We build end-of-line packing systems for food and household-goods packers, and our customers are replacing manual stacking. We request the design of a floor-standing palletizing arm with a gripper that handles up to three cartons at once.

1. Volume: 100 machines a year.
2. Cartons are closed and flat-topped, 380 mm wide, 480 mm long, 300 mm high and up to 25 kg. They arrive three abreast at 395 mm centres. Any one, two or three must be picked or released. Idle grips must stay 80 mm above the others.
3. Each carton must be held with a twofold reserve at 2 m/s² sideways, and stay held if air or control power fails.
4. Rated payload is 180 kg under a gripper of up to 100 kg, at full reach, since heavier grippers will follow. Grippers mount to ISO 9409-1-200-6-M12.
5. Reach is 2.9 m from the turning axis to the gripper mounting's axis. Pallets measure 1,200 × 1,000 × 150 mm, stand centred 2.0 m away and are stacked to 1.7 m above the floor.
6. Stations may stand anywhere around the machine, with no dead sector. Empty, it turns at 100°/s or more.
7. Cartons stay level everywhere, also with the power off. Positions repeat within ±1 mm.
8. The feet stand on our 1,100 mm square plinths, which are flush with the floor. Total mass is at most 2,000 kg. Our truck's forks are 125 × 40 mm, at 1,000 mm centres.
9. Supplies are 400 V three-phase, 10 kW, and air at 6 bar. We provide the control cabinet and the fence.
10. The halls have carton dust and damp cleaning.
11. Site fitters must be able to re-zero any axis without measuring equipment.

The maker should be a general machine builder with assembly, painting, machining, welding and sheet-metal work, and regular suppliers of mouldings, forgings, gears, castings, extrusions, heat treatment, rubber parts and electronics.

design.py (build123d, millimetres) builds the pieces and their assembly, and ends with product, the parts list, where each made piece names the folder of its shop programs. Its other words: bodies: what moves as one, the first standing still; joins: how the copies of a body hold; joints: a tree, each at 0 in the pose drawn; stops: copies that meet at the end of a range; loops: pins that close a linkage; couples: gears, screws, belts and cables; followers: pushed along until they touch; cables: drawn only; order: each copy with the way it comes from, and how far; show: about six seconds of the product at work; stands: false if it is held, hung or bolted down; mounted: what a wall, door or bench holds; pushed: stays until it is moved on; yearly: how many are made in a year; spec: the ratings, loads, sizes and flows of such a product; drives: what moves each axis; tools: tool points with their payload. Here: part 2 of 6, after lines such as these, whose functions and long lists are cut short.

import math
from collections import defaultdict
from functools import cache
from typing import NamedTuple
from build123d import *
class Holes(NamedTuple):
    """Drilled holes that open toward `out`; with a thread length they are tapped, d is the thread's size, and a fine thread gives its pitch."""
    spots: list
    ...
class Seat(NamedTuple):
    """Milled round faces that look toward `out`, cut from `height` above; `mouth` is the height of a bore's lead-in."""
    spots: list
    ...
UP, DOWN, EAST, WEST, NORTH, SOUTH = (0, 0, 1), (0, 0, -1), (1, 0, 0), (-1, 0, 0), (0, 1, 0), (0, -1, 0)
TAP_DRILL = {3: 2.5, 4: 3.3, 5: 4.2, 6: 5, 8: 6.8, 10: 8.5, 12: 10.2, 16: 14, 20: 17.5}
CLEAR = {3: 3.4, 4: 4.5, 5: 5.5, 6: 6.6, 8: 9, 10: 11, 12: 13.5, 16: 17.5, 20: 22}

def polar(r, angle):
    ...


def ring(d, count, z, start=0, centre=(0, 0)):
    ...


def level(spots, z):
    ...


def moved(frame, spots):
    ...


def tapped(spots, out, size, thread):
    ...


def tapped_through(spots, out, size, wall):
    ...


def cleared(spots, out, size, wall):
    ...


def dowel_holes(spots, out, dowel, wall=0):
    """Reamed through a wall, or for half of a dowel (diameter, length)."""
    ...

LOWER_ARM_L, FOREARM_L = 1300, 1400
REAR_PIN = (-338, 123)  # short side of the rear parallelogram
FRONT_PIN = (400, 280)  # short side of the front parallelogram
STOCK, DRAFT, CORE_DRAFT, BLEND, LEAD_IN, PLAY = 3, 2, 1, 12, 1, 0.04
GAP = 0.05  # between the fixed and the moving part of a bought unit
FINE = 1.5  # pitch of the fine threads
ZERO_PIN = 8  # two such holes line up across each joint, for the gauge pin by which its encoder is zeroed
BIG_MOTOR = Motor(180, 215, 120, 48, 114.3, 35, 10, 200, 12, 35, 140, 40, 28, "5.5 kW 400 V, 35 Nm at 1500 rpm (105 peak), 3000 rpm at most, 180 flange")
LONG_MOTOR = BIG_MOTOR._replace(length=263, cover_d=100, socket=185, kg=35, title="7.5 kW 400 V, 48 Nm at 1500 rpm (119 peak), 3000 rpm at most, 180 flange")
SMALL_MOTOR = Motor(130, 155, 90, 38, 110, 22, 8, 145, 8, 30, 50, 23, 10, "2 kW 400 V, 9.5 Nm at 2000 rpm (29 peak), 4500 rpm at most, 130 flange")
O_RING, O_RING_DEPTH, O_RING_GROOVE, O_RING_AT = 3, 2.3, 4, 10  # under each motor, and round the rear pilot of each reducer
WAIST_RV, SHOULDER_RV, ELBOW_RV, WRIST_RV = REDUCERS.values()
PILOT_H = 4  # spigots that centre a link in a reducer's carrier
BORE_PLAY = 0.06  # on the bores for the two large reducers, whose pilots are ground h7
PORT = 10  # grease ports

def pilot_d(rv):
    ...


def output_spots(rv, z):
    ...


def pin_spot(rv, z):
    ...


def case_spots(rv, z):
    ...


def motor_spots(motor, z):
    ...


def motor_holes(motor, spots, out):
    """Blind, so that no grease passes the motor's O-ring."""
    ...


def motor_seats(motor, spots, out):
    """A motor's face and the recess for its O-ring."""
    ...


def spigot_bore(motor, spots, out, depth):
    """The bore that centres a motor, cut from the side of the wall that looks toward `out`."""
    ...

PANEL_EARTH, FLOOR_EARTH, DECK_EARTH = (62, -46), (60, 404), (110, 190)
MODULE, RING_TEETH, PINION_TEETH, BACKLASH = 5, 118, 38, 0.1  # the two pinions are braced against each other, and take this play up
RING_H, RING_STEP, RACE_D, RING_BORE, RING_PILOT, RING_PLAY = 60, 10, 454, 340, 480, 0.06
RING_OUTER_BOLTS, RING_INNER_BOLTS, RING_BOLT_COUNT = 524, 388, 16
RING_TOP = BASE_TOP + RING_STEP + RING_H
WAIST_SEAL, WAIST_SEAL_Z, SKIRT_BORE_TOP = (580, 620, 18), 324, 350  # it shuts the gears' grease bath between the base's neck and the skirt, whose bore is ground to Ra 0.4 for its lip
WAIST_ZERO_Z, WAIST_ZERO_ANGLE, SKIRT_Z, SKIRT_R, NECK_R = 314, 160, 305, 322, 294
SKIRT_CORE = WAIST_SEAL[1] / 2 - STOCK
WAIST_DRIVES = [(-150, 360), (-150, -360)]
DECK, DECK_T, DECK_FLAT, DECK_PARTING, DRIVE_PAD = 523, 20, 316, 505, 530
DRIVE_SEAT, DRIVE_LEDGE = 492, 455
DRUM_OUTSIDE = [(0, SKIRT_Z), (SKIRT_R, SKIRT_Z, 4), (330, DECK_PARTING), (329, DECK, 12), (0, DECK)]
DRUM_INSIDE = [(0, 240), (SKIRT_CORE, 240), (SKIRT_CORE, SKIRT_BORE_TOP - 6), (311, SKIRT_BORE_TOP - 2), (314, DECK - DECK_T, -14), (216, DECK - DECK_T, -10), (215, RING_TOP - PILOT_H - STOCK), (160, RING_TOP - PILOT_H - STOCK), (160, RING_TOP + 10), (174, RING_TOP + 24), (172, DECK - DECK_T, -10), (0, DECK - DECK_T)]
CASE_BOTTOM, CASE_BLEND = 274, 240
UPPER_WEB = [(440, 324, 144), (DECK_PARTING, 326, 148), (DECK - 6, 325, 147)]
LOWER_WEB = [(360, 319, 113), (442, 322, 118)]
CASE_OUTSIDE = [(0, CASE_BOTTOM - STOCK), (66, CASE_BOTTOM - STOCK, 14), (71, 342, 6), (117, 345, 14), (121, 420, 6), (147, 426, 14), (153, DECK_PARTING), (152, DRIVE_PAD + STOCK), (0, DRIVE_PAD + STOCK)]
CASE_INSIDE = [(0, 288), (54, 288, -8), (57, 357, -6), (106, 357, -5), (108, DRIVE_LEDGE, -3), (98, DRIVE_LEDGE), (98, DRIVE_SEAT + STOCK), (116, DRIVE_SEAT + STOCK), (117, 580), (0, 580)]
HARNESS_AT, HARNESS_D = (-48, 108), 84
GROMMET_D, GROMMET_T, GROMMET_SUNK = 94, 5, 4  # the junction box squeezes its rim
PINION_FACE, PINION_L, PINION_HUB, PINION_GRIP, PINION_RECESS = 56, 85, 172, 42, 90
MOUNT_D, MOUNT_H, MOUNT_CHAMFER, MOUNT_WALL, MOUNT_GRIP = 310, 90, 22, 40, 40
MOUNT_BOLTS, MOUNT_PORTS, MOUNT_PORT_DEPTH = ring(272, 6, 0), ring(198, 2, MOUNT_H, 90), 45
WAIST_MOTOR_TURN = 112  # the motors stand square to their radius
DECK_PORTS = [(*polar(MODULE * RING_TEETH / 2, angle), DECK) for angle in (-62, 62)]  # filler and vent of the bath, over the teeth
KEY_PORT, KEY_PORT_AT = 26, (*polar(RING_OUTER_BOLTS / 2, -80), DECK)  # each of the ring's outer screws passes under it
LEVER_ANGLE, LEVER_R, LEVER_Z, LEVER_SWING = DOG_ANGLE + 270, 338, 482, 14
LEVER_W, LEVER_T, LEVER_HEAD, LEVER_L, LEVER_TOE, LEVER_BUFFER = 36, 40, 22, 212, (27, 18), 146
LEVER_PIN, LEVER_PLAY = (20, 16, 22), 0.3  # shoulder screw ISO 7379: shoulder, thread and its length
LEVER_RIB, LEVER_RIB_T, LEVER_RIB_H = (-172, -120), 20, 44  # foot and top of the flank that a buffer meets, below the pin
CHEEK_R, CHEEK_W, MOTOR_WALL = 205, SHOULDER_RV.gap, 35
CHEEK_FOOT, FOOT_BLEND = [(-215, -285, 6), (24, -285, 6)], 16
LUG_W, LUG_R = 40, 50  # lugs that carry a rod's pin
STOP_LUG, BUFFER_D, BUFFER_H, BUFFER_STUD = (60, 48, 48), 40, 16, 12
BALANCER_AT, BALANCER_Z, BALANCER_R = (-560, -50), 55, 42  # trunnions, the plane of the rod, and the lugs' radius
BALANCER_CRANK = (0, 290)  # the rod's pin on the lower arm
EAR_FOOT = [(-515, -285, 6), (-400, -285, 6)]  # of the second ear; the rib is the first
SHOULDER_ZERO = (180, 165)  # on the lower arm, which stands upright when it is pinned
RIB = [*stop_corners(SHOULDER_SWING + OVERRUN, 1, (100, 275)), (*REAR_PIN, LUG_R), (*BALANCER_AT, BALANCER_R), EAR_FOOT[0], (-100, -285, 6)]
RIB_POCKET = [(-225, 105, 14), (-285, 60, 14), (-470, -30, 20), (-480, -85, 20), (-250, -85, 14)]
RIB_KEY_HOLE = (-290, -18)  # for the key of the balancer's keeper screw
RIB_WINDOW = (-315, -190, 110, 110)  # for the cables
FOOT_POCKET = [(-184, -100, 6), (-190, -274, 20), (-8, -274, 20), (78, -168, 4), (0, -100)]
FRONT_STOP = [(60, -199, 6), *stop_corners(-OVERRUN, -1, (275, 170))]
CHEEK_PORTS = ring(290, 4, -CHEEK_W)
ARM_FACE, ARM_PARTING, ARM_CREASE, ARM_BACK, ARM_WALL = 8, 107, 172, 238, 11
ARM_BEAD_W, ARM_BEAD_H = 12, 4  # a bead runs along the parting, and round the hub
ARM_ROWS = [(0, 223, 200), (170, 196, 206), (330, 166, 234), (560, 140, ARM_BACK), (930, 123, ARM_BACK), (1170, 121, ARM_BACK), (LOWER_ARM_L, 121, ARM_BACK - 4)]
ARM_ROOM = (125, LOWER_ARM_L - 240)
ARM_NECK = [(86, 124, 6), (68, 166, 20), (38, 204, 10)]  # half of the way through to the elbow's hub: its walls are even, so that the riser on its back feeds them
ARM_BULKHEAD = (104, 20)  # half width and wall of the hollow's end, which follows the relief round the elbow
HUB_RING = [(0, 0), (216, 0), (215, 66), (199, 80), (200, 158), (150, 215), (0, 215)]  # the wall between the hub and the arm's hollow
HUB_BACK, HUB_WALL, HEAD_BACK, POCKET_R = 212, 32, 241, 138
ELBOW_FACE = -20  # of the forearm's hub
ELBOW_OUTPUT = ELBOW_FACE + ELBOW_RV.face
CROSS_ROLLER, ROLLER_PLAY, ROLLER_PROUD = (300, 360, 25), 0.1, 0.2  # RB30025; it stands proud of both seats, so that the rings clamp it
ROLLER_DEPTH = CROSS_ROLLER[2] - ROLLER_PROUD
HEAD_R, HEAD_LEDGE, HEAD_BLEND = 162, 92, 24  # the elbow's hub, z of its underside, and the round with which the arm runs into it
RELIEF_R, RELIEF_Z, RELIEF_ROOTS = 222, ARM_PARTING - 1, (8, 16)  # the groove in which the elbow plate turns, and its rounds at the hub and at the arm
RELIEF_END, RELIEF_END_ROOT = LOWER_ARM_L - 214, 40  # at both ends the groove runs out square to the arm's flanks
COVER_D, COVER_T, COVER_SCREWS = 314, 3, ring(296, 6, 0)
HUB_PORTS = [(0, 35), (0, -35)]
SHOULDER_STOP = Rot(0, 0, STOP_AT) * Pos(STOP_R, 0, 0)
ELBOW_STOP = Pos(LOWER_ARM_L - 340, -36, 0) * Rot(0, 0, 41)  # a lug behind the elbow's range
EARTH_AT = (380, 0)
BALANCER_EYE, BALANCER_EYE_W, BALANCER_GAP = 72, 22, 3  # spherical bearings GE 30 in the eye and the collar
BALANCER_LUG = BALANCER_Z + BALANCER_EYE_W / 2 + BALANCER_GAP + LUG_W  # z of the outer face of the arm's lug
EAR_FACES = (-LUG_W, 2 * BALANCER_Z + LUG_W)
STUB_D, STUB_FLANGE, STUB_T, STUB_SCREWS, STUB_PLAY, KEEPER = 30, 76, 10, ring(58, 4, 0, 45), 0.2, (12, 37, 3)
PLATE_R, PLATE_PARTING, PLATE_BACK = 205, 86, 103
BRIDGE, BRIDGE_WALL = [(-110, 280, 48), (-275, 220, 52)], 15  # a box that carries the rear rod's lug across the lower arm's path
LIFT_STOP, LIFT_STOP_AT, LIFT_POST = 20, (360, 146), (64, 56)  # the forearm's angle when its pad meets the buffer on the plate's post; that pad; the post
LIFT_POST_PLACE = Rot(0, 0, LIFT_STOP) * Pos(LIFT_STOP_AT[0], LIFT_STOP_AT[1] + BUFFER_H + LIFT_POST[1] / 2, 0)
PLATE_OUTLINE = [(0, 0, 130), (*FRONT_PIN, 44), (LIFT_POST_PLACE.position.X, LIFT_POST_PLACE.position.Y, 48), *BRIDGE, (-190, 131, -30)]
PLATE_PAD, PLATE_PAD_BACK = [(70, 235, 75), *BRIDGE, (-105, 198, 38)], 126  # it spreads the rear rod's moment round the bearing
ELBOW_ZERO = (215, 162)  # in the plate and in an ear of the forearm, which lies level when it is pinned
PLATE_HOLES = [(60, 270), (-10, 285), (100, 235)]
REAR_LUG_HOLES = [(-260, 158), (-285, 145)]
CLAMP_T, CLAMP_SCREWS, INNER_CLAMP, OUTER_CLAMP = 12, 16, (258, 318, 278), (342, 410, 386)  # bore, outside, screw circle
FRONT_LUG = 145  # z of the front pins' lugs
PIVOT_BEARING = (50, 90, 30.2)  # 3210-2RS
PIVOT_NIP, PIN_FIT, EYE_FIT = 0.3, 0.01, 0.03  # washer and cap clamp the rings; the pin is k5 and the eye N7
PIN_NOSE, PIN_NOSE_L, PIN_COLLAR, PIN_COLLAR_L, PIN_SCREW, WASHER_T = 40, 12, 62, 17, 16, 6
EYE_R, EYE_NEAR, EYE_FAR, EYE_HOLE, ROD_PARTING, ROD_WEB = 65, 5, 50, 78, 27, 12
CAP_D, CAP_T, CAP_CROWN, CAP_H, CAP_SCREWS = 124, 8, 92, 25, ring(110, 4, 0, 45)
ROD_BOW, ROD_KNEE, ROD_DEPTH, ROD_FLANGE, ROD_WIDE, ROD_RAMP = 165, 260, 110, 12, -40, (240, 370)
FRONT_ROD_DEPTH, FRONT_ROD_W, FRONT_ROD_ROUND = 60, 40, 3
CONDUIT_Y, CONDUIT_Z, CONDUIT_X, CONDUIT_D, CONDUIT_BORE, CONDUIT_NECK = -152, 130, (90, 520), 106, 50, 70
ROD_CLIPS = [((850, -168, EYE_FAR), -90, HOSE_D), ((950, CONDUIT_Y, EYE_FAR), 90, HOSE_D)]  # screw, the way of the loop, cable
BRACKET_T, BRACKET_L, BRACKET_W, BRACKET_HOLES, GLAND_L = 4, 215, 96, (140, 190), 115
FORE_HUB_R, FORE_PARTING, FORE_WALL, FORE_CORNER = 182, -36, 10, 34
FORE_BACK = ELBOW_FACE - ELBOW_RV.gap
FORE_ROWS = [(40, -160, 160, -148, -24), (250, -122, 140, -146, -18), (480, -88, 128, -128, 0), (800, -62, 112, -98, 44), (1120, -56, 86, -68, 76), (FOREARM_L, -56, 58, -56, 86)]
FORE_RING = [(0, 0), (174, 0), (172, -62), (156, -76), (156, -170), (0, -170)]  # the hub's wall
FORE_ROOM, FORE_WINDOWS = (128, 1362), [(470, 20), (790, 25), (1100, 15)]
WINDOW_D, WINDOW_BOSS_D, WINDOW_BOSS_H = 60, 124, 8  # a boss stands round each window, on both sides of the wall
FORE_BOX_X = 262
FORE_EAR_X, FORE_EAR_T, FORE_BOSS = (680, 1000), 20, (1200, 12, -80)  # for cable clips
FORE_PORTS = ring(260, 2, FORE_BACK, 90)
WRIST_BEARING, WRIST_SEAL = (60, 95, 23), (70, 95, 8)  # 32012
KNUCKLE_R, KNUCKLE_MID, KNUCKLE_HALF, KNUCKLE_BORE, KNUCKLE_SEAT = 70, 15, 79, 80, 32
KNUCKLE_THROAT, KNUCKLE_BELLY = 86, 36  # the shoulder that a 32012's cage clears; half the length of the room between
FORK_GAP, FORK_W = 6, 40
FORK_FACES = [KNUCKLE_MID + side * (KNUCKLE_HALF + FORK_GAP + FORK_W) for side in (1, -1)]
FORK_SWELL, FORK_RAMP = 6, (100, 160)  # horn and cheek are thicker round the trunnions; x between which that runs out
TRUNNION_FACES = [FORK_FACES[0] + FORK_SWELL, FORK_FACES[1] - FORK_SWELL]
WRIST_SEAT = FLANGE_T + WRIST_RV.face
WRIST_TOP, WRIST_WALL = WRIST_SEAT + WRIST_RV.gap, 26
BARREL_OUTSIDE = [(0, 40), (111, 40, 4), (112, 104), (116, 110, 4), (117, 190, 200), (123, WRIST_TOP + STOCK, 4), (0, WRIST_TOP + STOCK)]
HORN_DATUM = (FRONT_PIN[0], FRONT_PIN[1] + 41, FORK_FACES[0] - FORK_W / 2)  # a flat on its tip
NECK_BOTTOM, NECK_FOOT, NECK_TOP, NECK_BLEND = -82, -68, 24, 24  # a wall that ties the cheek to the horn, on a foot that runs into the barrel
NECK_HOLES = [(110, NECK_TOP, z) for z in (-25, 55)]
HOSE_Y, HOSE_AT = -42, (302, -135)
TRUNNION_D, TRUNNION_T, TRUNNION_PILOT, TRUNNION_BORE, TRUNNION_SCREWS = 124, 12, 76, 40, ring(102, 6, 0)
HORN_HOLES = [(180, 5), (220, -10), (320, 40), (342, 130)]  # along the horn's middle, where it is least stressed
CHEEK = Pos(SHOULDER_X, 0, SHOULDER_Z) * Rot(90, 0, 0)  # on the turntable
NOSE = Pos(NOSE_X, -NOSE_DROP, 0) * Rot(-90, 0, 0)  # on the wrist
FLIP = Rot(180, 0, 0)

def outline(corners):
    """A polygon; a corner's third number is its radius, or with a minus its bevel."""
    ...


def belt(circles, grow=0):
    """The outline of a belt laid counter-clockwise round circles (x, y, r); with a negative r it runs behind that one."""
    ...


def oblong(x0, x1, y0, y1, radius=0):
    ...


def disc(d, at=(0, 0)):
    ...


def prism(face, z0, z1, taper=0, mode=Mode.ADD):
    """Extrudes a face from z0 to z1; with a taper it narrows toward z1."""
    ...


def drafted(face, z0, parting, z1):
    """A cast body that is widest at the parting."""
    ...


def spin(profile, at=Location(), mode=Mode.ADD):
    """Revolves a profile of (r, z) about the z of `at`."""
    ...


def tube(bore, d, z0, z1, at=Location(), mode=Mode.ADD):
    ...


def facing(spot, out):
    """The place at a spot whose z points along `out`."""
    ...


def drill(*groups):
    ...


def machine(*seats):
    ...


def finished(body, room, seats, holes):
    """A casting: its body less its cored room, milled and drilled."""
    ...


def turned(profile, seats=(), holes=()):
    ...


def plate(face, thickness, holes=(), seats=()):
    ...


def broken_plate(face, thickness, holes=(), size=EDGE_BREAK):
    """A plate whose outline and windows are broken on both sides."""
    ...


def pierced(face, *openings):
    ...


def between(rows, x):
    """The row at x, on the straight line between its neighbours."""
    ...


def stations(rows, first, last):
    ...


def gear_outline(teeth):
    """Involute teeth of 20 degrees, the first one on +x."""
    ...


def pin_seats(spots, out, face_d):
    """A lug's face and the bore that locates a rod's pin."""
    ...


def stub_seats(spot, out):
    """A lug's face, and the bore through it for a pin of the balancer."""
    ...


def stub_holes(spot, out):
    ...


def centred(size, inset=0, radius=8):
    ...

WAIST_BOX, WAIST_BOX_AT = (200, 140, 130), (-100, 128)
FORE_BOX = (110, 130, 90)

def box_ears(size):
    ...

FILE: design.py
def drive_frame(at):
    """On the turntable: a waist drive's axis, turned as its motor stands."""
    return Pos(*at, 0) * Rot(0, 0, math.copysign(WAIST_MOTOR_TURN, at[1]))


def drive_seats(at):
    bore, depth, spot = WAIST_RV.body_d, DRIVE_SEAT - DRIVE_LEDGE + 1, lambda z: [(*at, z)]
    return [Seat(spot(DRIVE_PAD), UP, 312, 224, STOCK),
            Seat(spot(DRIVE_SEAT), UP, WAIST_RV.flange_d + 2, bore - 14, DRIVE_PAD - DRIVE_SEAT),
            Seat(spot(DRIVE_LEDGE - 1), UP, bore, bore - 40, depth, depth)]


LEVER_PLACE = Rot(0, 0, LEVER_ANGLE) * Pos(LEVER_R, 0, LEVER_Z) * Rot(0, DRAFT, 0) * Plane.YZ.location  # y up the skirt, z out of it
EAR_SPOTS = list(zip(moved(CHEEK, [(*BALANCER_AT, z) for z in EAR_FACES]), (NORTH, SOUTH)))
TURNTABLE_SEATS = {
    "skirt": [Seat([(0, 0, SKIRT_BORE_TOP)], DOWN, WAIST_SEAL[1], WAIST_SEAL[0], SKIRT_BORE_TOP - SKIRT_Z, SKIRT_BORE_TOP - SKIRT_Z)],
    "ring": [Seat([(0, 0, RING_TOP - PILOT_H)], DOWN, 442, 310, STOCK), Seat([(0, 0, RING_TOP)], DOWN, 442, RING_BORE - RING_PLAY, PILOT_H)],
    "drains": [Seat(level(WAIST_DRIVES, CASE_BOTTOM), DOWN, 130, 0, STOCK)],
    "left drive": drive_seats(WAIST_DRIVES[0]),
    "right drive": drive_seats(WAIST_DRIVES[1]),
    "reducer": [Seat(moved(CHEEK, [(0, 0, 0)]), SOUTH, 2 * CHEEK_R + 8, SHOULDER_RV.body_d - 14, STOCK),
                Seat(moved(CHEEK, [(0, 0, -65)]), SOUTH, SHOULDER_RV.body_d + BORE_PLAY, SHOULDER_RV.body_d - 40, 65, 65),
                spigot_bore(LONG_MOTOR, moved(CHEEK, [(0, 0, MOTOR_WALL - CHEEK_W)]), SOUTH, MOTOR_WALL - 1)],
    "motor": motor_seats(LONG_MOTOR, moved(CHEEK, [(0, 0, -CHEEK_W)]), NORTH) + pin_seats(moved(CHEEK, [(*REAR_PIN, -LUG_W)]), NORTH, 84) + stub_seats(*EAR_SPOTS[0]),
    "ear": stub_seats(*EAR_SPOTS[1]),
}
TURNTABLE_REAMED = [Holes([(*polar(SKIRT_R + 1, WAIST_ZERO_ANGLE), WAIST_ZERO_Z)], (*polar(1, WAIST_ZERO_ANGLE), 0), ZERO_PIN, SKIRT_R + 1 - SKIRT_CORE),
                    Holes(moved(CHEEK * Rot(0, 0, 90), [(*SHOULDER_ZERO, -LUG_W)]), NORTH, ZERO_PIN, LUG_W)]
TURNTABLE_PORTS = [
    tapped_through([(WAIST_BOX_AT[0] + x, WAIST_BOX_AT[1] + y, DECK) for x, y in box_ears(WAIST_BOX)], UP, 8, DECK_T),
    tapped_through(DECK_PORTS, UP, PORT, DECK_T),
    tapped_through(moved(CHEEK, CHEEK_PORTS), NORTH, PORT, MOTOR_WALL),
]
TURNTABLE_HOLES = [
    tapped(ring(RING_INNER_BOLTS, RING_BOLT_COUNT, RING_TOP), DOWN, 16, 34),
    *[tapped(moved(drive_frame(at), case_spots(WAIST_RV, DRIVE_SEAT)), UP, WAIST_RV.case_screw, 23) for at in WAIST_DRIVES],
    *[tapped(moved(drive_frame(at), level(MOUNT_BOLTS, DRIVE_PAD)), UP, 10, 23) for at in WAIST_DRIVES],
    tapped_through(level(WAIST_DRIVES, CASE_BOTTOM), DOWN, PORT, 14),
    tapped([(*DECK_EARTH, DECK)], UP, 6, 12),
    tapped(moved(CHEEK, case_spots(SHOULDER_RV, 0)), SOUTH, SHOULDER_RV.case_screw, 24),
    motor_holes(LONG_MOTOR, moved(CHEEK, motor_spots(LONG_MOTOR, -CHEEK_W)), NORTH),
    tapped_through(moved(CHEEK, [(*REAR_PIN, -LUG_W)]), NORTH, PIN_SCREW, LUG_W),
    Holes([KEY_PORT_AT], UP, KEY_PORT, DECK_T, DECK_T, pitch=FINE),
    tapped_through(moved(LEVER_PLACE, [(0, 0, 0)]), tuple(Plane(LEVER_PLACE).z_dir), LEVER_PIN[1], 26),
    *[stub_holes(*ear) for ear in EAR_SPOTS],
    *TURNTABLE_REAMED,
]


def reducer_room(rv, face):
    """Profile of the cored room behind a reducer whose flange lies on z = face."""
    r, back = rv.body_d / 2, face - rv.gap + MOTOR_WALL
    hole = rv.motor.spigot / 2 - STOCK
    return [(0, face + 25), (r - STOCK, face + 25), (r - STOCK, face - 65), (r + 2, face - 70), (r + 2, back, -8), (hole, back), (hole, back - 55), (0, back - 55)]


@cache
def cheek_body():
    on_deck = CHEEK.inverse()
    with BuildPart() as slab:
        prism(belt([(0, 0, CHEEK_R), *CHEEK_FOOT]), 0, -CHEEK_W, CORE_DRAFT)
        fillet(slab.faces().sort_by(Axis.Z)[0].edges().filter_by(lambda edge: edge.length > 400), 5)
        prism(belt(RIB), 0, -LUG_W, CORE_DRAFT)
    with BuildPart() as body:
        add(slab.part)
        tube(0, 4 * DECK_FLAT, DECK - 10, DECK, on_deck)
        fillet(body.edges(Select.NEW).group_by(Axis.Y)[-1], FOOT_BLEND)
        tube(2 * DECK_FLAT, 4 * DECK_FLAT, DECK - 10, DECK + 2 * FOOT_BLEND, on_deck, Mode.SUBTRACT)
        add(slab.part)
        prism(belt(FRONT_STOP), 0, -LUG_W, CORE_DRAFT)
        prism(belt([(*BALANCER_AT, BALANCER_R), *EAR_FOOT]), EAR_FACES[1] - LUG_W, EAR_FACES[1], CORE_DRAFT)
        prism(pierced(outline(FOOT_POCKET), disc(2 * CHEEK_R - 6)), -CHEEK_W - FOOT_BLEND, -22, CORE_DRAFT, Mode.SUBTRACT)
        prism(belt(RIB_POCKET), -LUG_W, -16, DRAFT, Mode.SUBTRACT)
        prism(disc(40, RIB_KEY_HOLE), -LUG_W, 0, DRAFT, Mode.SUBTRACT)
        prism(Pos(*RIB_WINDOW[:2]) * centred(RIB_WINDOW[2:], radius=30), -LUG_W, 0, DRAFT, Mode.SUBTRACT)
        prism(disc(2 * CHEEK_R - 2), 0, STOCK)
        prism(disc(round(1.3 * LONG_MOTOR.frame)), -CHEEK_W, -CHEEK_W - STOCK)
        prism(disc(80, REAR_PIN), -LUG_W, -LUG_W - STOCK)
        for z, way in zip(EAR_FACES, (-1, 1)):
            prism(disc(STUB_FLANGE + 2, BALANCER_AT), z, z + way * STOCK)
    return body.part


def case_webs(drum_r, case_r, wall=0):
    """The blends between the drum and a step of both gear cases, seen from above."""
    drum_r, case_r = drum_r - wall, case_r - wall
    with BuildSketch() as webs:
        add([disc(2 * drum_r), *[disc(2 * case_r, at) for at in WAIST_DRIVES]])
        corners = [corner for corner in webs.vertices() for at in WAIST_DRIVES if abs(Vector(corner).length - drum_r) + abs((Vector(corner) - at).length - case_r) < GAP]
        fillet(corners, CASE_BLEND + wall)
    return webs.face()


def lever_rib(side):
    """One of the two ribs between which the stop lever swings, seen from outside."""
    swing, (foot, knee), top = math.radians(LEVER_SWING), LEVER_RIB, DECK - LEVER_Z
    flank = lambda y: (LEVER_W / 2 + BUFFER_H) / math.cos(swing) - y * math.tan(swing)
    outer = flank(foot) + LEVER_RIB_T
    return [(side * x, y) for x, y in ((flank(foot), foot), (outer, foot), (outer + 7, top), (flank(knee) - 5, top), (flank(knee), knee))]


def lever_pad():
    with BuildPart() as pad:
        for side in (1, -1):
            prism(outline(lever_rib(side)), -30, LEVER_RIB_H)
        prism(outline(lever_rib(1)[1:3] + lever_rib(-1)[2:0:-1]), -30, -STOCK)
        prism(belt([(0, 0, LEVER_W / 2), (0, DECK - LEVER_Z, LEVER_W / 2 + 2)]), -30, 0)  # the boss on which the lever swings clear of the pad
    return pad.part


@cache
def drum_body():
    with BuildPart() as body:
        spin(DRUM_OUTSIDE)
        add(split(LEVER_PLACE * lever_pad(), Plane.XY.offset(DECK_PARTING), Keep.BOTTOM, mode=Mode.PRIVATE))
        for at in WAIST_DRIVES:
            spin(CASE_OUTSIDE, Pos(*at, 0))
        for rows in (UPPER_WEB, LOWER_WEB):
            loft([Pos(0, 0, z) * case_webs(drum_r, case_r) for z, drum_r, case_r in rows], ruled=True)
    return body.part


@cache
def drum_room():
    with BuildPart() as room:
        spin(DRUM_INSIDE)
        floor, drum_r, case_r = LOWER_WEB[0]
        prism(pierced(case_webs(drum_r, case_r, 13), disc(RING_OUTER_BOLTS)), floor + 14, DECK - DECK_T - 4)
        for at in WAIST_DRIVES:
            prism(disc(WAIST_RV.flange_d + 18, at), DRIVE_LEDGE, DECK, mode=Mode.SUBTRACT)
            spin(CASE_INSIDE, Pos(*at, 0))
        prism(disc(HARNESS_D, HARNESS_AT), RING_TOP, DECK)
        prism(disc(GROMMET_D + 3, HARNESS_AT), DECK - GROMMET_SUNK, DECK + 20)
    return room.part


@cache
def cheek_room():
    return turned(reducer_room(SHOULDER_RV, 0))


def make_turntable():
    with BuildPart() as part:
        add(drum_body())
        add(CHEEK * cheek_body())
        add([drum_room(), CHEEK * cheek_room()], mode=Mode.SUBTRACT)
        machine(*sum(TURNTABLE_SEATS.values(), []))
        drill(*TURNTABLE_PORTS, *TURNTABLE_HOLES)
    return part.part


LEVER_HOLES = [tapped([(LEVER_T / 2, -LEVER_BUFFER, z)], out, 8, BUFFER_STUD + 2) for z, out in ((LEVER_W, UP), (0, DOWN))] + [Holes([(LEVER_T, 0, LEVER_W / 2)], EAST, LEVER_PIN[0], LEVER_T)]


def make_stop_lever():
    """Its toe reaches in under the skirt. After a crash at speed it is changed, with the stop block"""
    reach, height = LEVER_TOE
    corners = [(0, LEVER_HEAD, 3), (LEVER_T, LEVER_HEAD, 3), (LEVER_T, -LEVER_L, -16), (-reach, -LEVER_L), (-reach, height - LEVER_L, 3), (0, height - LEVER_L, 8)]
    return plate(outline(corners), LEVER_W, LEVER_HOLES)


MOUNT_PROFILE = [(WAIST_RV.body_d / 2 + LEAD_IN, 0), (MOUNT_D / 2 - LEAD_IN, 0), (MOUNT_D / 2, LEAD_IN), (MOUNT_D / 2, MOUNT_H - MOUNT_CHAMFER), (MOUNT_D / 2 - MOUNT_CHAMFER, MOUNT_H),
                 (BIG_MOTOR.spigot / 2 + 4, MOUNT_H), (BIG_MOTOR.spigot / 2 + 4, MOUNT_H - O_RING_DEPTH), (BIG_MOTOR.spigot / 2, MOUNT_H - O_RING_DEPTH),
                 (BIG_MOTOR.spigot / 2, MOUNT_H - MOUNT_WALL), (WAIST_RV.body_d / 2, MOUNT_H - MOUNT_WALL), (WAIST_RV.body_d / 2, LEAD_IN)]
MOUNT_SEATS = [Seat(level(MOUNT_BOLTS, MOUNT_GRIP), UP, 20, 0, MOUNT_H - MOUNT_GRIP)]
MOUNT_HOLES = [cleared(level(MOUNT_BOLTS, MOUNT_GRIP), UP, 10, MOUNT_GRIP), motor_holes(BIG_MOTOR, motor_spots(BIG_MOTOR, MOUNT_H), UP),
               Holes(MOUNT_PORTS, UP, PORT, MOUNT_PORT_DEPTH, 13)]


def make_waist_motor_mount():
    with BuildPart() as part:
        add(turned(MOUNT_PROFILE, MOUNT_SEATS, MOUNT_HOLES))
        for spot in level(MOUNT_PORTS, MOUNT_H - MOUNT_PORT_DEPTH):  # each grease port ends in the drill's point, half in the wall
            spin([(0, 0), (0, -0.3 * TAP_DRILL[PORT]), (TAP_DRILL[PORT] / 2, 0)], Pos(*spot), Mode.SUBTRACT)
    return part.part


def spigot(d, z, height):
    """Corners of a spigot that rises from z, with its lead-in."""
    r, way = (d - PLAY) / 2, math.copysign(LEAD_IN, height)
    return [(r, z), (r, z + height - way), (r - LEAD_IN, z + height)]


PINION_TIP = MODULE * (PINION_TEETH + 2) / 2
PINION_PILOT = pilot_d(WAIST_RV) - PLAY  # ground after the teeth are hardened
PINION_PROFILE = [(0, -PILOT_H), *spigot(pilot_d(WAIST_RV), 0, -PILOT_H)[::-1], (PINION_HUB / 2, 0), (PINION_HUB / 2, PINION_L - PINION_FACE), (PINION_TIP, PINION_L - PINION_FACE),
                  (PINION_TIP, PINION_L - 2), (PINION_TIP - 2, PINION_L), (PINION_RECESS / 2, PINION_L), (PINION_RECESS / 2, PINION_GRIP), (0, PINION_GRIP)]
PINION_SEATS = [Seat(output_spots(WAIST_RV, PINION_GRIP), UP, 20, 0, PINION_L - PINION_GRIP)]
PINION_HOLES = [cleared(output_spots(WAIST_RV, PINION_GRIP), UP, WAIST_RV.output_screw, PINION_GRIP)]


def make_waist_pinion():
    with BuildPart() as part:
        spin(PINION_PROFILE)
        prism(gear_outline(PINION_TEETH), -PILOT_H, PINION_L, mode=Mode.INTERSECT)
        machine(*PINION_SEATS)
        drill(*PINION_HOLES)
    return part.part


# ---------------------------------------------------------------- lower arm

HEAD_AT = Pos(LOWER_ARM_L, 0, 0)
HUBS = [(Location(), SHOULDER_RV, SHOULDER_RV.face, HUB_BACK), (HEAD_AT, ELBOW_RV, ELBOW_OUTPUT, HEAD_BACK)]  # place, reducer, its face, the cover's seat
BUFFER_Z = -LUG_W / 2
BUFFER_PLACES = [stop * facing((0, side * (STOP_LUG[1] / 2 - (ARM_FACE + 2 - BUFFER_Z) * math.tan(math.radians(DRAFT))), BUFFER_Z), (0, *polar(side, -side * DRAFT)))
                 for stop, side in ((SHOULDER_STOP, 1), (SHOULDER_STOP, -1), (ELBOW_STOP, -1))]  # on the drafted flanks of the stop lugs
CRANK_SPOT = (*BALANCER_CRANK, BALANCER_LUG)
EARTH_PLACE = Pos(*EARTH_AT, HEAD_BACK)


def carrier_seats(at, rv, face, outer):
    centre = lambda z: moved(at, [(0, 0, z)])
    return [Seat(centre(face - PILOT_H), DOWN, outer, pilot_d(rv) - 46, STOCK), Seat(centre(face), DOWN, outer, pilot_d(rv) - PLAY, PILOT_H)]


LOWER_ARM_SEATS = {
    "carriers": [*carrier_seats(Location(), SHOULDER_RV, SHOULDER_RV.face, 320), *carrier_seats(HEAD_AT, ELBOW_RV, ELBOW_OUTPUT, 316),
                 Seat([(LOWER_ARM_L, 0, ELBOW_OUTPUT + ROLLER_DEPTH)], DOWN, CROSS_ROLLER[0] + 40, CROSS_ROLLER[0] - ROLLER_PLAY, ROLLER_DEPTH)],
    "screws": [Seat(moved(at, output_spots(rv, face + HUB_WALL)), UP, 28, 0, STOCK) for at, rv, face, back in HUBS],
    "earth": [Seat([(*EARTH_AT, HEAD_BACK)], UP, 64, 0, STOCK)],
    "balancer": stub_seats(CRANK_SPOT, UP),
}
LOWER_ARM_REAMED = [*[dowel_holes(moved(at, [pin_spot(rv, face)]), DOWN, rv.pin) for at, rv, face, back in HUBS], Holes([(*SHOULDER_ZERO, ARM_FACE)], DOWN, ZERO_PIN, ARM_WALL + 1)]
LOWER_ARM_PORTS = [tapped_through(moved(at, level(HUB_PORTS, face + HUB_WALL + STOCK)), UP, PORT, HUB_WALL + STOCK - 6) for at, rv, face, back in HUBS]
LOWER_ARM_HOLES = [
    *[cleared(moved(at, output_spots(rv, face + HUB_WALL)), UP, rv.output_screw, HUB_WALL) for at, rv, face, back in HUBS],
    *[tapped(moved(at, level(COVER_SCREWS, back)), UP, 6, 12) for at, rv, face, back in HUBS],
    tapped(moved(HEAD_AT, ring(INNER_CLAMP[2], CLAMP_SCREWS, ELBOW_OUTPUT)), DOWN, 8, 15),
    *[tapped([tuple(place.position)], tuple(Plane(place).z_dir), 8, BUFFER_STUD + 2) for place in BUFFER_PLACES],
    tapped(moved(EARTH_PLACE, [(0, 0, 0)]), UP, 6, 10),
    stub_holes(CRANK_SPOT, UP),
    *LOWER_ARM_REAMED,
]


def arm_side(half, back, wall=0):
    """A flat face toward the cheek, and two facets that lead round to a narrow back."""
    crease = ARM_CREASE - (ARM_BACK - back) / 2
    bead = [(half, ARM_PARTING - ARM_BEAD_W / 2), (half + ARM_BEAD_H, ARM_PARTING), (half, ARM_PARTING + ARM_BEAD_W / 2)]
    return [(half - 4 - wall, ARM_FACE + wall, 14 - wall / 2), *([(half - wall, ARM_PARTING)] if wall else bead), (half - 18 - wall, crease - wall / 3, 40), (half - 68 - wall / 2, back - wall, 30 - wall)]


def arm_section(x, half, back, wall=0):
    side = arm_side(half, back, wall)
    return Plane.YZ.offset(x) * outline(side + [(-c[0], *c[1:]) for c in side[::-1]])

def elbow_relief(low):
    with BuildPart() as relief:
        extrude(Plane.XZ * outline([(RELIEF_END - 5, low), (LOWER_ARM_L, low), (LOWER_ARM_L, RELIEF_Z), (RELIEF_END, RELIEF_Z, RELIEF_END_ROOT)]), HEAD_R, both=True)
        prism(disc(2 * (HEAD_R + HEAD_BLEND), (LOWER_ARM_L, 0)), low, RELIEF_Z, mode=Mode.SUBTRACT)
        spin([(0, low), (RELIEF_R + 4, low), (RELIEF_R - 1, RELIEF_Z, RELIEF_ROOTS[1]), (HEAD_R + 2, RELIEF_Z, RELIEF_ROOTS[0]), (HEAD_R - 1, HEAD_LEDGE), (0, HEAD_LEDGE)], HEAD_AT)
    return relief.part


@cache
def lower_arm_body():
    spigot_r, spigot_z = CROSS_ROLLER[0] / 2 + STOCK, ELBOW_OUTPUT - PILOT_H - STOCK
    low, high = -30, HEAD_BACK + 30
    with BuildPart() as body:
        loft([arm_section(*row) for row in ARM_ROWS])
        spin([(0, low), (HEAD_R + 8, low), (HEAD_R - 3, high), (0, high)], HEAD_AT)
        fillet(body.edges(Select.NEW), HEAD_BLEND)
        prism(disc(2 * (HEAD_R + HEAD_BLEND), (LOWER_ARM_L, 0)), HEAD_BACK, high, mode=Mode.SUBTRACT)
        fillet(body.faces().sort_by(Axis.Z)[-1].edges(), 3)
        add(elbow_relief(low), mode=Mode.SUBTRACT)
        half, back = ARM_ROWS[0][1:]
        revolve(Plane.YZ * outline([(0, ARM_FACE), *arm_side(half, back), (0, back)]), Axis.Z, 180)
        prism(disc(2 * HEAD_R + 2), ARM_CREASE, HUB_BACK, DRAFT)
        for stop in (SHOULDER_STOP, ELBOW_STOP):
            prism(stop * centred(STOP_LUG, radius=6), ARM_FACE + 2, ARM_FACE - STOP_LUG[2], DRAFT)
        drafted(belt([(0, 140, 80), (*BALANCER_CRANK, BALANCER_R)]), BALANCER_LUG - LUG_W, ARM_PARTING, BALANCER_LUG)
        prism(disc(STUB_FLANGE + 2, BALANCER_CRANK), BALANCER_LUG, BALANCER_LUG + STOCK)
        spin([(0, spigot_z), (spigot_r, spigot_z), (spigot_r + 1, HEAD_LEDGE), (0, HEAD_LEDGE)], HEAD_AT)
        prism(disc(pilot_d(ELBOW_RV) - 38, (LOWER_ARM_L, 0)), spigot_z, ELBOW_OUTPUT + 6, 5, Mode.SUBTRACT)
        prism(disc(60, EARTH_AT), ARM_BACK - 12, HEAD_BACK + STOCK, 10)
    return body.part


@cache
def lower_arm_room():
    with BuildPart() as room:
        loft([arm_section(*row, ARM_WALL) for row in stations(ARM_ROWS, *ARM_ROOM)])
        spin(HUB_RING, mode=Mode.SUBTRACT)
        for stop in (SHOULDER_STOP, ELBOW_STOP):
            prism(stop * disc(90), 0, ARM_FACE + 22, mode=Mode.SUBTRACT)
        prism(disc(30, EARTH_AT), ARM_BACK - 16, ARM_BACK, mode=Mode.SUBTRACT)
        prism(oblong(100, 240, -80, 80, 10), 146, 184)
        extrude(Plane.YZ.offset(ARM_ROOM[1] - 20) * outline(ARM_NECK + [(-c[0], *c[1:]) for c in ARM_NECK[::-1]]), LOWER_ARM_L - ARM_ROOM[1] - 70)
        half, wall = ARM_BULKHEAD
        prism(pierced(oblong(ARM_ROOM[1] - 20, RELIEF_END - wall, -half, half), disc(2 * (RELIEF_R + wall), (LOWER_ARM_L, 0))), ARM_FACE + wall, ARM_PARTING + 4)
        floor = SHOULDER_RV.face - PILOT_H - STOCK
        spin([(0, -20), (204, -20), (203, 58, 10), (186, 70, 10), (184, floor, 8), (0, floor)])
        prism(disc(pilot_d(SHOULDER_RV) - 38), floor, SHOULDER_RV.face + 6, 5)
        for (at, rv, face, back), belly in zip(HUBS, (188, 148)):
            floor = face + HUB_WALL + STOCK
            spin([(0, floor), (belly - 3, floor, 4), (belly, floor + 11, 6), (POCKET_R, back - 18), (POCKET_R, back + 20), (0, back + 20)], at)
    return room.part


def make_lower_arm():
    return finished(lower_arm_body(), lower_arm_room(), sum(LOWER_ARM_SEATS.values(), []), LOWER_ARM_PORTS + LOWER_ARM_HOLES)


def hub_cover_outline():
    return pierced(disc(COVER_D), *[disc(CLEAR[6], at[:2]) for at in COVER_SCREWS])


def make_hub_cover():
    return broken_plate(hub_cover_outline(), COVER_T)


def clamp_holes(circle):
    return [cleared(ring(circle, CLAMP_SCREWS, CLAMP_T), UP, 8, CLAMP_T)]


def clamp_ring_outline(bore, d):
    return pierced(disc(d), disc(bore))


def clamp_ring(bore, d, circle):
    return broken_plate(clamp_ring_outline(bore, d), CLAMP_T, clamp_holes(circle))


def make_inner_clamp_ring():
    return clamp_ring(*INNER_CLAMP)


def make_outer_clamp_ring():
    return clamp_ring(*OUTER_CLAMP)


STUB_SHOULDER = STUB_PLAY - LUG_W - BALANCER_GAP
STUB_END = STUB_SHOULDER - BALANCER_EYE_W - 2 * STUB_PLAY
STUB_BORE = TAP_DRILL[KEEPER[0]]
STUB_PROFILE = [(STUB_BORE / 2, STUB_END), *spigot(STUB_D, STUB_SHOULDER, STUB_END - STUB_SHOULDER)[::-1], *spigot(PIN_NOSE, 0, STUB_SHOULDER)[::-1],
                (STUB_FLANGE / 2, 0), (STUB_FLANGE / 2, STUB_T - 1), (STUB_FLANGE / 2 - 1, STUB_T), (STUB_BORE / 2, STUB_T)]
STUB_HOLES = [cleared(level(STUB_SCREWS, STUB_T), UP, 6, STUB_T), tapped([(0, 0, STUB_END)], DOWN, KEEPER[0], 26)]


def make_balancer_pin():
    return turned(STUB_PROFILE, holes=STUB_HOLES)


# ---------------------------------------------------------------- elbow plate and levelling rods

PLATE_SHOULDER = ELBOW_OUTPUT + ROLLER_DEPTH
ELBOW_PLATE_SEATS = {
    "bearing": [Seat([(0, 0, ELBOW_OUTPUT)], DOWN, 2 * PLATE_R + 8, 330, STOCK), Seat([(0, 0, PLATE_SHOULDER)], DOWN, CROSS_ROLLER[1] + ROLLER_PLAY, 320, ROLLER_DEPTH, ROLLER_DEPTH)],
    "rear pin": pin_seats([(*REAR_PIN, -LUG_W)], DOWN, 84),
    "front pin": pin_seats([(*FRONT_PIN, FRONT_LUG)], UP, 84),
}
ELBOW_PLATE_FIXTURE = [Holes(level(PLATE_HOLES, PLATE_PAD_BACK), UP, 8, PLATE_PAD_BACK - ELBOW_OUTPUT), Holes(level(REAR_LUG_HOLES, 0), UP, 8, LUG_W),
                       Holes([(*ELBOW_ZERO, PLATE_BACK)], UP, ZERO_PIN, PLATE_BACK - ELBOW_OUTPUT)]  # hold the casting while it is milled
REAR_LUG = [*[(x, y, r - 2) for x, y, r in BRIDGE], (*REAR_PIN, LUG_R - 4)]
LIFT_BUFFER = LIFT_POST_PLACE * facing((0, -LIFT_POST[1] / 2, BUFFER_Z), (0, *polar(-1, DRAFT)))
ELBOW_PLATE_HOLES = [
    tapped(ring(OUTER_CLAMP[2], CLAMP_SCREWS, ELBOW_OUTPUT), DOWN, 8, 15),
    tapped_through([(*REAR_PIN, -LUG_W)], DOWN, PIN_SCREW, LUG_W),
    tapped_through([(*FRONT_PIN, FRONT_LUG)], UP, PIN_SCREW, LUG_W),
    tapped([tuple(LIFT_BUFFER.position)], tuple(Plane(LIFT_BUFFER).z_dir), 8, BUFFER_STUD + 2),
]


@cache
def elbow_plate_body():
    near = ELBOW_OUTPUT + 3
    flare = 2 * (PLATE_PARTING - BUFFER_Z) * math.tan(math.radians(DRAFT))
    with BuildPart() as body:
        drafted(belt(PLATE_OUTLINE), near, PLATE_PARTING, PLATE_BACK)
        prism(belt(PLATE_PAD, -2), PLATE_BACK - 1, PLATE_PAD_BACK, 10)
        prism(belt(BRIDGE, -1), PLATE_PARTING, -10, CORE_DRAFT)
        prism(LIFT_POST_PLACE * centred([size + flare for size in LIFT_POST], radius=12), PLATE_PARTING, -LUG_W - STOCK, DRAFT)
        drafted(disc(2 * PLATE_R + 2), ELBOW_OUTPUT - STOCK, PLATE_PARTING, PLATE_BACK)
        prism(disc(78, FRONT_PIN), PLATE_BACK - 1, FRONT_LUG + STOCK, DRAFT)
        prism(belt(REAR_LUG), 0, -LUG_W, DRAFT)
        prism(disc(80, REAR_PIN), -LUG_W, -LUG_W - STOCK, DRAFT)
    return body.part


@cache
def elbow_plate_room():
    bore = CROSS_ROLLER[1] / 2
    with BuildPart() as room:
        spin([(0, 40), (bore - STOCK, 40), (bore - STOCK, PLATE_SHOULDER - STOCK), (bore - 10, PLATE_SHOULDER - STOCK), (bore - 10, 150), (0, 150)])
        prism(belt(BRIDGE, -BRIDGE_WALL - 3), -60, ELBOW_OUTPUT + 3)
        prism(disc(44, FRONT_PIN), ELBOW_OUTPUT - 20, FRONT_LUG - LUG_W, 4)
    return room.part


def make_elbow_plate():
    return finished(elbow_plate_body(), elbow_plate_room(), sum(ELBOW_PLATE_SEATS.values(), []), ELBOW_PLATE_FIXTURE + ELBOW_PLATE_HOLES)


def eye_seats(length):
    ends, depth = lambda z: [(0, 0, z), (length, 0, z)], EYE_FAR - PIN_COLLAR_L
    return [Seat(ends(EYE_FAR), UP, 2 * EYE_R + 4, EYE_HOLE - 8, STOCK), Seat(ends(PIN_COLLAR_L), UP, PIVOT_BEARING[1] - EYE_FIT, PIVOT_BEARING[1] - 40, depth, depth)]


def eye_holes(length):
    return [tapped([(x + end, y, EYE_FAR) for end in (0, length) for x, y, z in CAP_SCREWS], UP, 6, 15)]


def add_eyes(length):
    for end in (0, length):
        spin([(0, EYE_NEAR), (EYE_R - 1, EYE_NEAR, 4), (EYE_R, ROD_PARTING), (EYE_R - 1, EYE_FAR + STOCK), (0, EYE_FAR + STOCK)], Pos(end, 0, 0))


def eye_room(length):
    with BuildPart() as room:
        for end in (0, length):
            prism(disc(EYE_HOLE, (end, 0)), EYE_NEAR - 15, EYE_FAR + 15)
    return room.part


def bow(half, start):
    """A band of the rear rod, `half` to each side of its middle line, from `start` off each eye."""
    slope = math.degrees(math.atan2(ROD_BOW, ROD_KNEE))
    (cx, cy), (nx, ny), shift = polar(start, -slope), polar(half, 90 - slope), half * math.tan(math.radians(slope / 2))
    inner = [(cx + nx, cy + ny), (ROD_KNEE + shift, half - ROD_BOW, 380 - half)]
    outer = [(cx - nx, cy - ny), (ROD_KNEE - shift, -half - ROD_BOW, 380 + half)]
    other_end = lambda corners: [(LOWER_ARM_L - c[0], *c[1:]) for c in corners[::-1]]
    return outline(outer + other_end(outer) + other_end(inner)[::-1] + inner[::-1])


ROD_BOSSES = [(x + hole, CONDUIT_Y, EYE_FAR) for x in CONDUIT_X for hole in BRACKET_HOLES] + [spot for spot, turn, d in ROD_CLIPS]
REAR_ROD_FIXTURE = [Holes([(x, -ROD_BOW, ROD_PARTING + ROD_WEB / 2) for x in (400, 900)], UP, 8, ROD_WEB)]  # hold the casting while it is milled
REAR_ROD_HOLES = [*eye_holes(LOWER_ARM_L), tapped(ROD_BOSSES, UP, 8, 16)]
FRONT_ROD_FIXTURE = [Holes([(x, 0, ROD_PARTING + ROD_WEB / 2) for x in (140, FOREARM_L / 2, FOREARM_L - 140)], UP, 8, ROD_WEB)]  # hold the casting while it is milled


@cache
def rear_rod_body():
    """An H section, bowed to clear both hubs, and narrow where it passes the lugs."""
    with BuildPart() as body:
        loft([Pos(0, 0, z) * bow(ROD_DEPTH / 2 - abs(z - ROD_PARTING) * math.tan(math.radians(DRAFT)), 20) for z in (ROD_WIDE, ROD_PARTING, EYE_FAR - 2)], ruled=True)
        ramp = [(-100, EYE_NEAR + 2), (ROD_RAMP[0], EYE_NEAR + 2, 150), (ROD_RAMP[1] + 30, ROD_WIDE - 10), (-100, ROD_WIDE - 10)]
        for corners in (ramp, [(LOWER_ARM_L - c[0], *c[1:]) for c in ramp]):
            extrude(Plane.XZ * outline(corners), 400, both=True, mode=Mode.SUBTRACT)
        channel = bow(ROD_DEPTH / 2 - ROD_FLANGE + 1, EYE_R + 15)
        prism(channel, EYE_FAR, ROD_PARTING + ROD_WEB / 2, 3, Mode.SUBTRACT)
        prism(channel, ROD_WIDE - 1, ROD_PARTING - ROD_WEB / 2, 3, Mode.SUBTRACT)
        for x, y, z in ROD_BOSSES:
            prism(disc(30, (x, y)), ROD_PARTING + 1, z, 4)
        add_eyes(LOWER_ARM_L)
    return body.part


def make_rear_rod():
    return finished(rear_rod_body(), eye_room(LOWER_ARM_L), eye_seats(LOWER_ARM_L), REAR_ROD_FIXTURE + REAR_ROD_HOLES)


@cache
def front_rod_body():
    half, near, far = FRONT_ROD_DEPTH / 2, ROD_PARTING - FRONT_ROD_W / 2, ROD_PARTING + FRONT_ROD_W / 2
    with BuildPart() as body:
        drafted(oblong(30, FOREARM_L - 30, -half, half), near, ROD_PARTING, far)
        channel = oblong(EYE_R + 20, FOREARM_L - EYE_R - 20, ROD_FLANGE - 2 - half, half - ROD_FLANGE + 2, 16)
        prism(channel, far, ROD_PARTING + ROD_WEB / 2, 6, Mode.SUBTRACT)
        prism(channel, near, ROD_PARTING - ROD_WEB / 2, 6, Mode.SUBTRACT)
        levels = body.edges().filter_by(lambda edge: edge.bounding_box().size.Z < GAP and 40 < edge.center().X < FOREARM_L - 40).group_by(Axis.Z)
        fillet(levels[0] + levels[-1], FRONT_ROD_ROUND)
        add_eyes(FOREARM_L)
    return body.part


def make_front_rod():
    return finished(front_rod_body(), eye_room(FOREARM_L), eye_seats(FOREARM_L), FRONT_ROD_FIXTURE + eye_holes(FOREARM_L))


PIN_END = PIN_COLLAR_L + PIVOT_BEARING[2]
PIN_JOURNAL, CAP_Z = PIVOT_BEARING[2] - PIVOT_NIP, EYE_FAR + PIVOT_NIP
CAP_SPIGOT = round(PIN_END - CAP_Z, 1)
PIN_BORE = CLEAR[PIN_SCREW] / 2
PIN_PROFILE = [(PIN_BORE, -PIN_NOSE_L), *spigot(PIN_NOSE, 0, -PIN_NOSE_L)[::-1], (PIN_COLLAR / 2, 0), (PIN_COLLAR / 2, PIN_COLLAR_L),
               *spigot(PIVOT_BEARING[0] + PLAY + PIN_FIT, PIN_COLLAR_L, PIN_JOURNAL), (PIN_BORE, PIN_COLLAR_L + PIN_JOURNAL)]
CAP_PROFILE = [(PIVOT_BEARING[1] / 2 - 6, CAP_SPIGOT), *spigot(PIVOT_BEARING[1] - 0.06, 0, CAP_SPIGOT)[::-1], (CAP_D / 2, 0), (CAP_D / 2, CAP_T - 1), (CAP_D / 2 - 1, CAP_T),
               (CAP_CROWN / 2, CAP_T), (CAP_CROWN / 2, CAP_H - 3), (CAP_CROWN / 2 - 3, CAP_H), (0, CAP_H), (0, CAP_H - 4), (PIVOT_BEARING[1] / 2 - 6, CAP_H - 4)]
CAP_HOLES = [cleared(level(CAP_SCREWS, CAP_T), UP, 6, CAP_T)]


def make_rod_pin():
    return turned(PIN_PROFILE)


def make_pin_washer():
    return plate(pierced(disc(PIN_COLLAR), disc(2 * PIN_BORE)), WASHER_T)


def make_eye_cap():
    return turned(CAP_PROFILE, holes=CAP_HOLES)


BRACKET_RISE = CONDUIT_Z - EYE_FAR


def make_conduit_bracket():
    """A leg that lies on the rod, and a flange round the conduit's neck."""
    top = BRACKET_RISE + BRACKET_W / 2
    with BuildPart() as part:
        section = [(-BRACKET_T, 0, 2 * BRACKET_T), (BRACKET_L, 0), (BRACKET_L, BRACKET_T), (0, BRACKET_T, BRACKET_T), (0, top), (-BRACKET_T, top)]
        extrude(Plane.XZ * outline(section), BRACKET_W / 2, both=True)
        fillet(part.edges().filter_by(Axis.X).group_by(Axis.Z)[-1], BRACKET_W / 2 - 8)
        drill(cleared([(x, 0, BRACKET_T) for x in BRACKET_HOLES], UP, 8, BRACKET_T), Holes([(0, 0, BRACKET_RISE)], EAST, CONDUIT_NECK + 1, BRACKET_T))
    return part.part


# ---------------------------------------------------------------- forearm

KNUCKLE_FACES = [(KNUCKLE_MID + KNUCKLE_HALF, UP), (KNUCKLE_MID - KNUCKLE_HALF, DOWN)]
FORE_BOX_PLACE = Pos(FORE_BOX_X, 5, FORE_BACK) * Rot(0, 0, 90) * FLIP
WINDOW_SPOTS = [(x, y, round(between(FORE_ROWS, x)[3])) for x, y in FORE_WINDOWS]


def knuckle_seats(z, out):
    bore = WRIST_BEARING[1]
    return [Seat([(FOREARM_L, 0, z)], out, 2 * KNUCKLE_R + 4, KNUCKLE_BORE - 8, STOCK), Seat([(FOREARM_L, 0, z - out[2] * KNUCKLE_SEAT)], out, bore, bore - 40, KNUCKLE_SEAT, KNUCKLE_SEAT)]


def knuckle_throat(z, out):
    depth = KNUCKLE_HALF - KNUCKLE_BELLY + 1
    return Seat([(FOREARM_L, 0, z - out[2] * depth)], out, KNUCKLE_THROAT, KNUCKLE_THROAT - 40, depth + STOCK)


FOREARM_SEATS = {
    "reducer": [Seat([(0, 0, ELBOW_FACE)], UP, ELBOW_RV.flange_d + 12, ELBOW_RV.body_d - 14, STOCK),
                Seat([(0, 0, ELBOW_FACE - 60)], UP, ELBOW_RV.body_d + BORE_PLAY, ELBOW_RV.body_d - 40, 60, 60),
                spigot_bore(LONG_MOTOR, [(0, 0, FORE_BACK + MOTOR_WALL)], UP, MOTOR_WALL - 1), *knuckle_seats(*KNUCKLE_FACES[0])],
    "motor": motor_seats(LONG_MOTOR, [(0, 0, FORE_BACK)], DOWN),
    "throats": [knuckle_throat(*face) for face in KNUCKLE_FACES],
    "far bearing": knuckle_seats(*KNUCKLE_FACES[1]),
}
FOREARM_PORTS = [tapped_through(FORE_PORTS, DOWN, PORT, MOTOR_WALL), Holes([(x, y, between(FORE_ROWS, x)[4] + 4) for x, y in FORE_WINDOWS], UP, 8, FORE_WALL + 12)]  # grease ports; holes that hold it while it is milled
FORE_EARS = [(x, round(between(FORE_ROWS, x)[2]) + 18, FORE_PARTING + FORE_EAR_T / 2) for x in FORE_EAR_X]
ZERO_EAR = (*ELBOW_ZERO, FORE_PARTING + FORE_EAR_T / 2)
FOREARM_REAMED = [Holes([ZERO_EAR], UP, ZERO_PIN, FORE_EAR_T)]
FOREARM_HOLES = [
    *FOREARM_REAMED,
    tapped_through(FORE_EARS, UP, 8, FORE_EAR_T),
    tapped([FORE_BOSS], DOWN, 8, 16),
    tapped(case_spots(ELBOW_RV, ELBOW_FACE), UP, ELBOW_RV.case_screw, 33),
    motor_holes(LONG_MOTOR, motor_spots(LONG_MOTOR, FORE_BACK), DOWN),
    tapped(moved(FORE_BOX_PLACE, level(box_ears(FORE_BOX), 0)), DOWN, 8, 13),
]


def lean(z):
    return abs(z - FORE_PARTING) * 0.05


def fore_section(x, y0, y1, z0, z1):
    near, far = (min(FORE_CORNER, 0.8 * abs(z - FORE_PARTING)) for z in (z0, z1))
    return Plane.YZ.offset(x) * outline([(y1 - lean(z0), z0, near), (y1, FORE_PARTING), (y1 - lean(z1), z1, far), (y0 + lean(z1), z1, far), (y0, FORE_PARTING), (y0 + lean(z0), z0, near)])


def fore_hollow(x, y0, y1, z0, z1):
    side = [(FORE_WALL + lean(z), z + inward, FORE_CORNER - FORE_WALL) for z, inward in ((z0, FORE_WALL), (z1, -FORE_WALL))]
    return Plane.YZ.offset(x) * outline([(y1 - inset, z, r) for inset, z, r in side] + [(y0 + inset, z, r) for inset, z, r in side[::-1]])


@cache
def forearm_body():
    with BuildPart() as body:
        loft([fore_section(*row) for row in FORE_ROWS])
        spin([(0, FORE_BACK), (FORE_HUB_R - 18, FORE_BACK, 14), (FORE_HUB_R, FORE_PARTING), (FORE_HUB_R - 1, ELBOW_FACE - 1, 4), (0, ELBOW_FACE - 1)])
        prism(disc(ELBOW_RV.flange_d + 10), ELBOW_FACE - 4, ELBOW_FACE + STOCK, DRAFT)
        prism(disc(round(1.3 * LONG_MOTOR.frame)), FORE_BACK + 1, FORE_BACK - STOCK)
        prism(oblong(FORE_BOX_X - 72, FORE_BOX_X + 72, -82, 92, 16), FORE_BACK + 28, FORE_BACK, 5)
        for x, y, z in [*FORE_EARS, ZERO_EAR]:
            drafted(oblong(x - 16, x + 16, y - 26, y + 15, 8), z - FORE_EAR_T, FORE_PARTING, z)
        prism(disc(30, FORE_BOSS[:2]), FORE_BOSS[2] + 22, FORE_BOSS[2], 5)
        for x, y, z in WINDOW_SPOTS:
            prism(disc(WINDOW_BOSS_D, (x, y)), z + FORE_WALL, z - WINDOW_BOSS_H, 45)
        drafted(oblong(LIFT_STOP_AT[0] - 30, LIFT_STOP_AT[0] + 30, LIFT_STOP_AT[1] - 50, LIFT_STOP_AT[1] + 0.5, 6), 2 * FORE_PARTING - 2, FORE_PARTING, 2)
        drafted(disc(2 * KNUCKLE_R + 4, (FOREARM_L, 0)), KNUCKLE_FACES[1][0] - STOCK, FORE_PARTING, KNUCKLE_FACES[0][0] + STOCK)
    return body.part


@cache
def forearm_room():
    with BuildPart() as room:
        loft([fore_hollow(*row) for row in stations(FORE_ROWS, *FORE_ROOM)])
        spin(FORE_RING, mode=Mode.SUBTRACT)
        prism(disc(2 * KNUCKLE_R - 4, (FOREARM_L, 0)), -100, 100, mode=Mode.SUBTRACT)
        for x, y, z in moved(FORE_BOX_PLACE, level(box_ears(FORE_BOX), 0)):
            prism(disc(28, (x, y)), FORE_BACK, FORE_BACK + 28, mode=Mode.SUBTRACT)
        for x, y, z in WINDOW_SPOTS:
            prism(disc(WINDOW_BOSS_D, (x, y)), z, z + FORE_WALL + WINDOW_BOSS_H, 45, Mode.SUBTRACT)
            prism(disc(WINDOW_D, (x, y)), FORE_PARTING, FORE_BACK - 10)
        spin(reducer_room(ELBOW_RV, ELBOW_FACE))
        prism(disc(KNUCKLE_BORE, (FOREARM_L, 0)), KNUCKLE_MID - 105, KNUCKLE_MID + 105)
        spin([(0, -KNUCKLE_BELLY), (KNUCKLE_R - 16, -KNUCKLE_BELLY, 10), (KNUCKLE_R - 16, KNUCKLE_BELLY, 10), (0, KNUCKLE_BELLY)], Pos(FOREARM_L, 0, KNUCKLE_MID))
    return room.part


def make_forearm():
    return finished(forearm_body(), forearm_room(), sum(FOREARM_SEATS.values(), []), FOREARM_PORTS + FOREARM_HOLES)


# ---------------------------------------------------------------- wrist and flange

def fork_seats(z, out):
    depth = FORK_W + FORK_SWELL + 1
    return [Seat([(0, 0, z)], out, TRUNNION_D + 8, 0, STOCK), Seat([(0, 0, z - out[2] * depth)], out, TRUNNION_PILOT, 0, depth, depth)]


WRIST_SEATS = {
    "reducer": [Seat(moved(NOSE, [(0, 0, WRIST_SEAT)]), SOUTH, WRIST_RV.flange_d + 7, WRIST_RV.body_d - 14, STOCK),
                Seat(moved(NOSE, [(0, 0, WRIST_SEAT + 31)]), SOUTH, WRIST_RV.body_d, WRIST_RV.body_d - 40, 31, 31)],
    "motor": [*motor_seats(SMALL_MOTOR, moved(NOSE, [(0, 0, WRIST_TOP)]), NORTH), spigot_bore(SMALL_MOTOR, moved(NOSE, [(0, 0, WRIST_TOP)]), NORTH, WRIST_WALL + 1)],
    "datum": [Seat([HORN_DATUM], NORTH, 64, 0, 4)],
    "horn": fork_seats(TRUNNION_FACES[0], UP) + pin_seats([(*FRONT_PIN, FRONT_LUG)], UP, 84),
    "cheek": fork_seats(TRUNNION_FACES[1], DOWN),
}
WRIST_FIXTURE = [Holes(NECK_HOLES, NORTH, CLEAR[8], NECK_TOP - NECK_BOTTOM), Holes([(HOSE_AT[0] + x, HOSE_Y, HOSE_AT[1] - 28) for x in (-18, 18)], NORTH, 8, 52),
                 Holes(level(HORN_HOLES, FORK_FACES[0]), UP, 8, FORK_W)]  # hold the casting while it is milled
WRIST_ZERO_Z = (17, 55)  # of the flange's hole and the barrel's, which a forked gauge lines up
WRIST_REAMED = [Holes(moved(NOSE, [(-BARREL_OUTSIDE[2][0], 0, WRIST_ZERO_Z[1])]), WEST, ZERO_PIN, 12)]
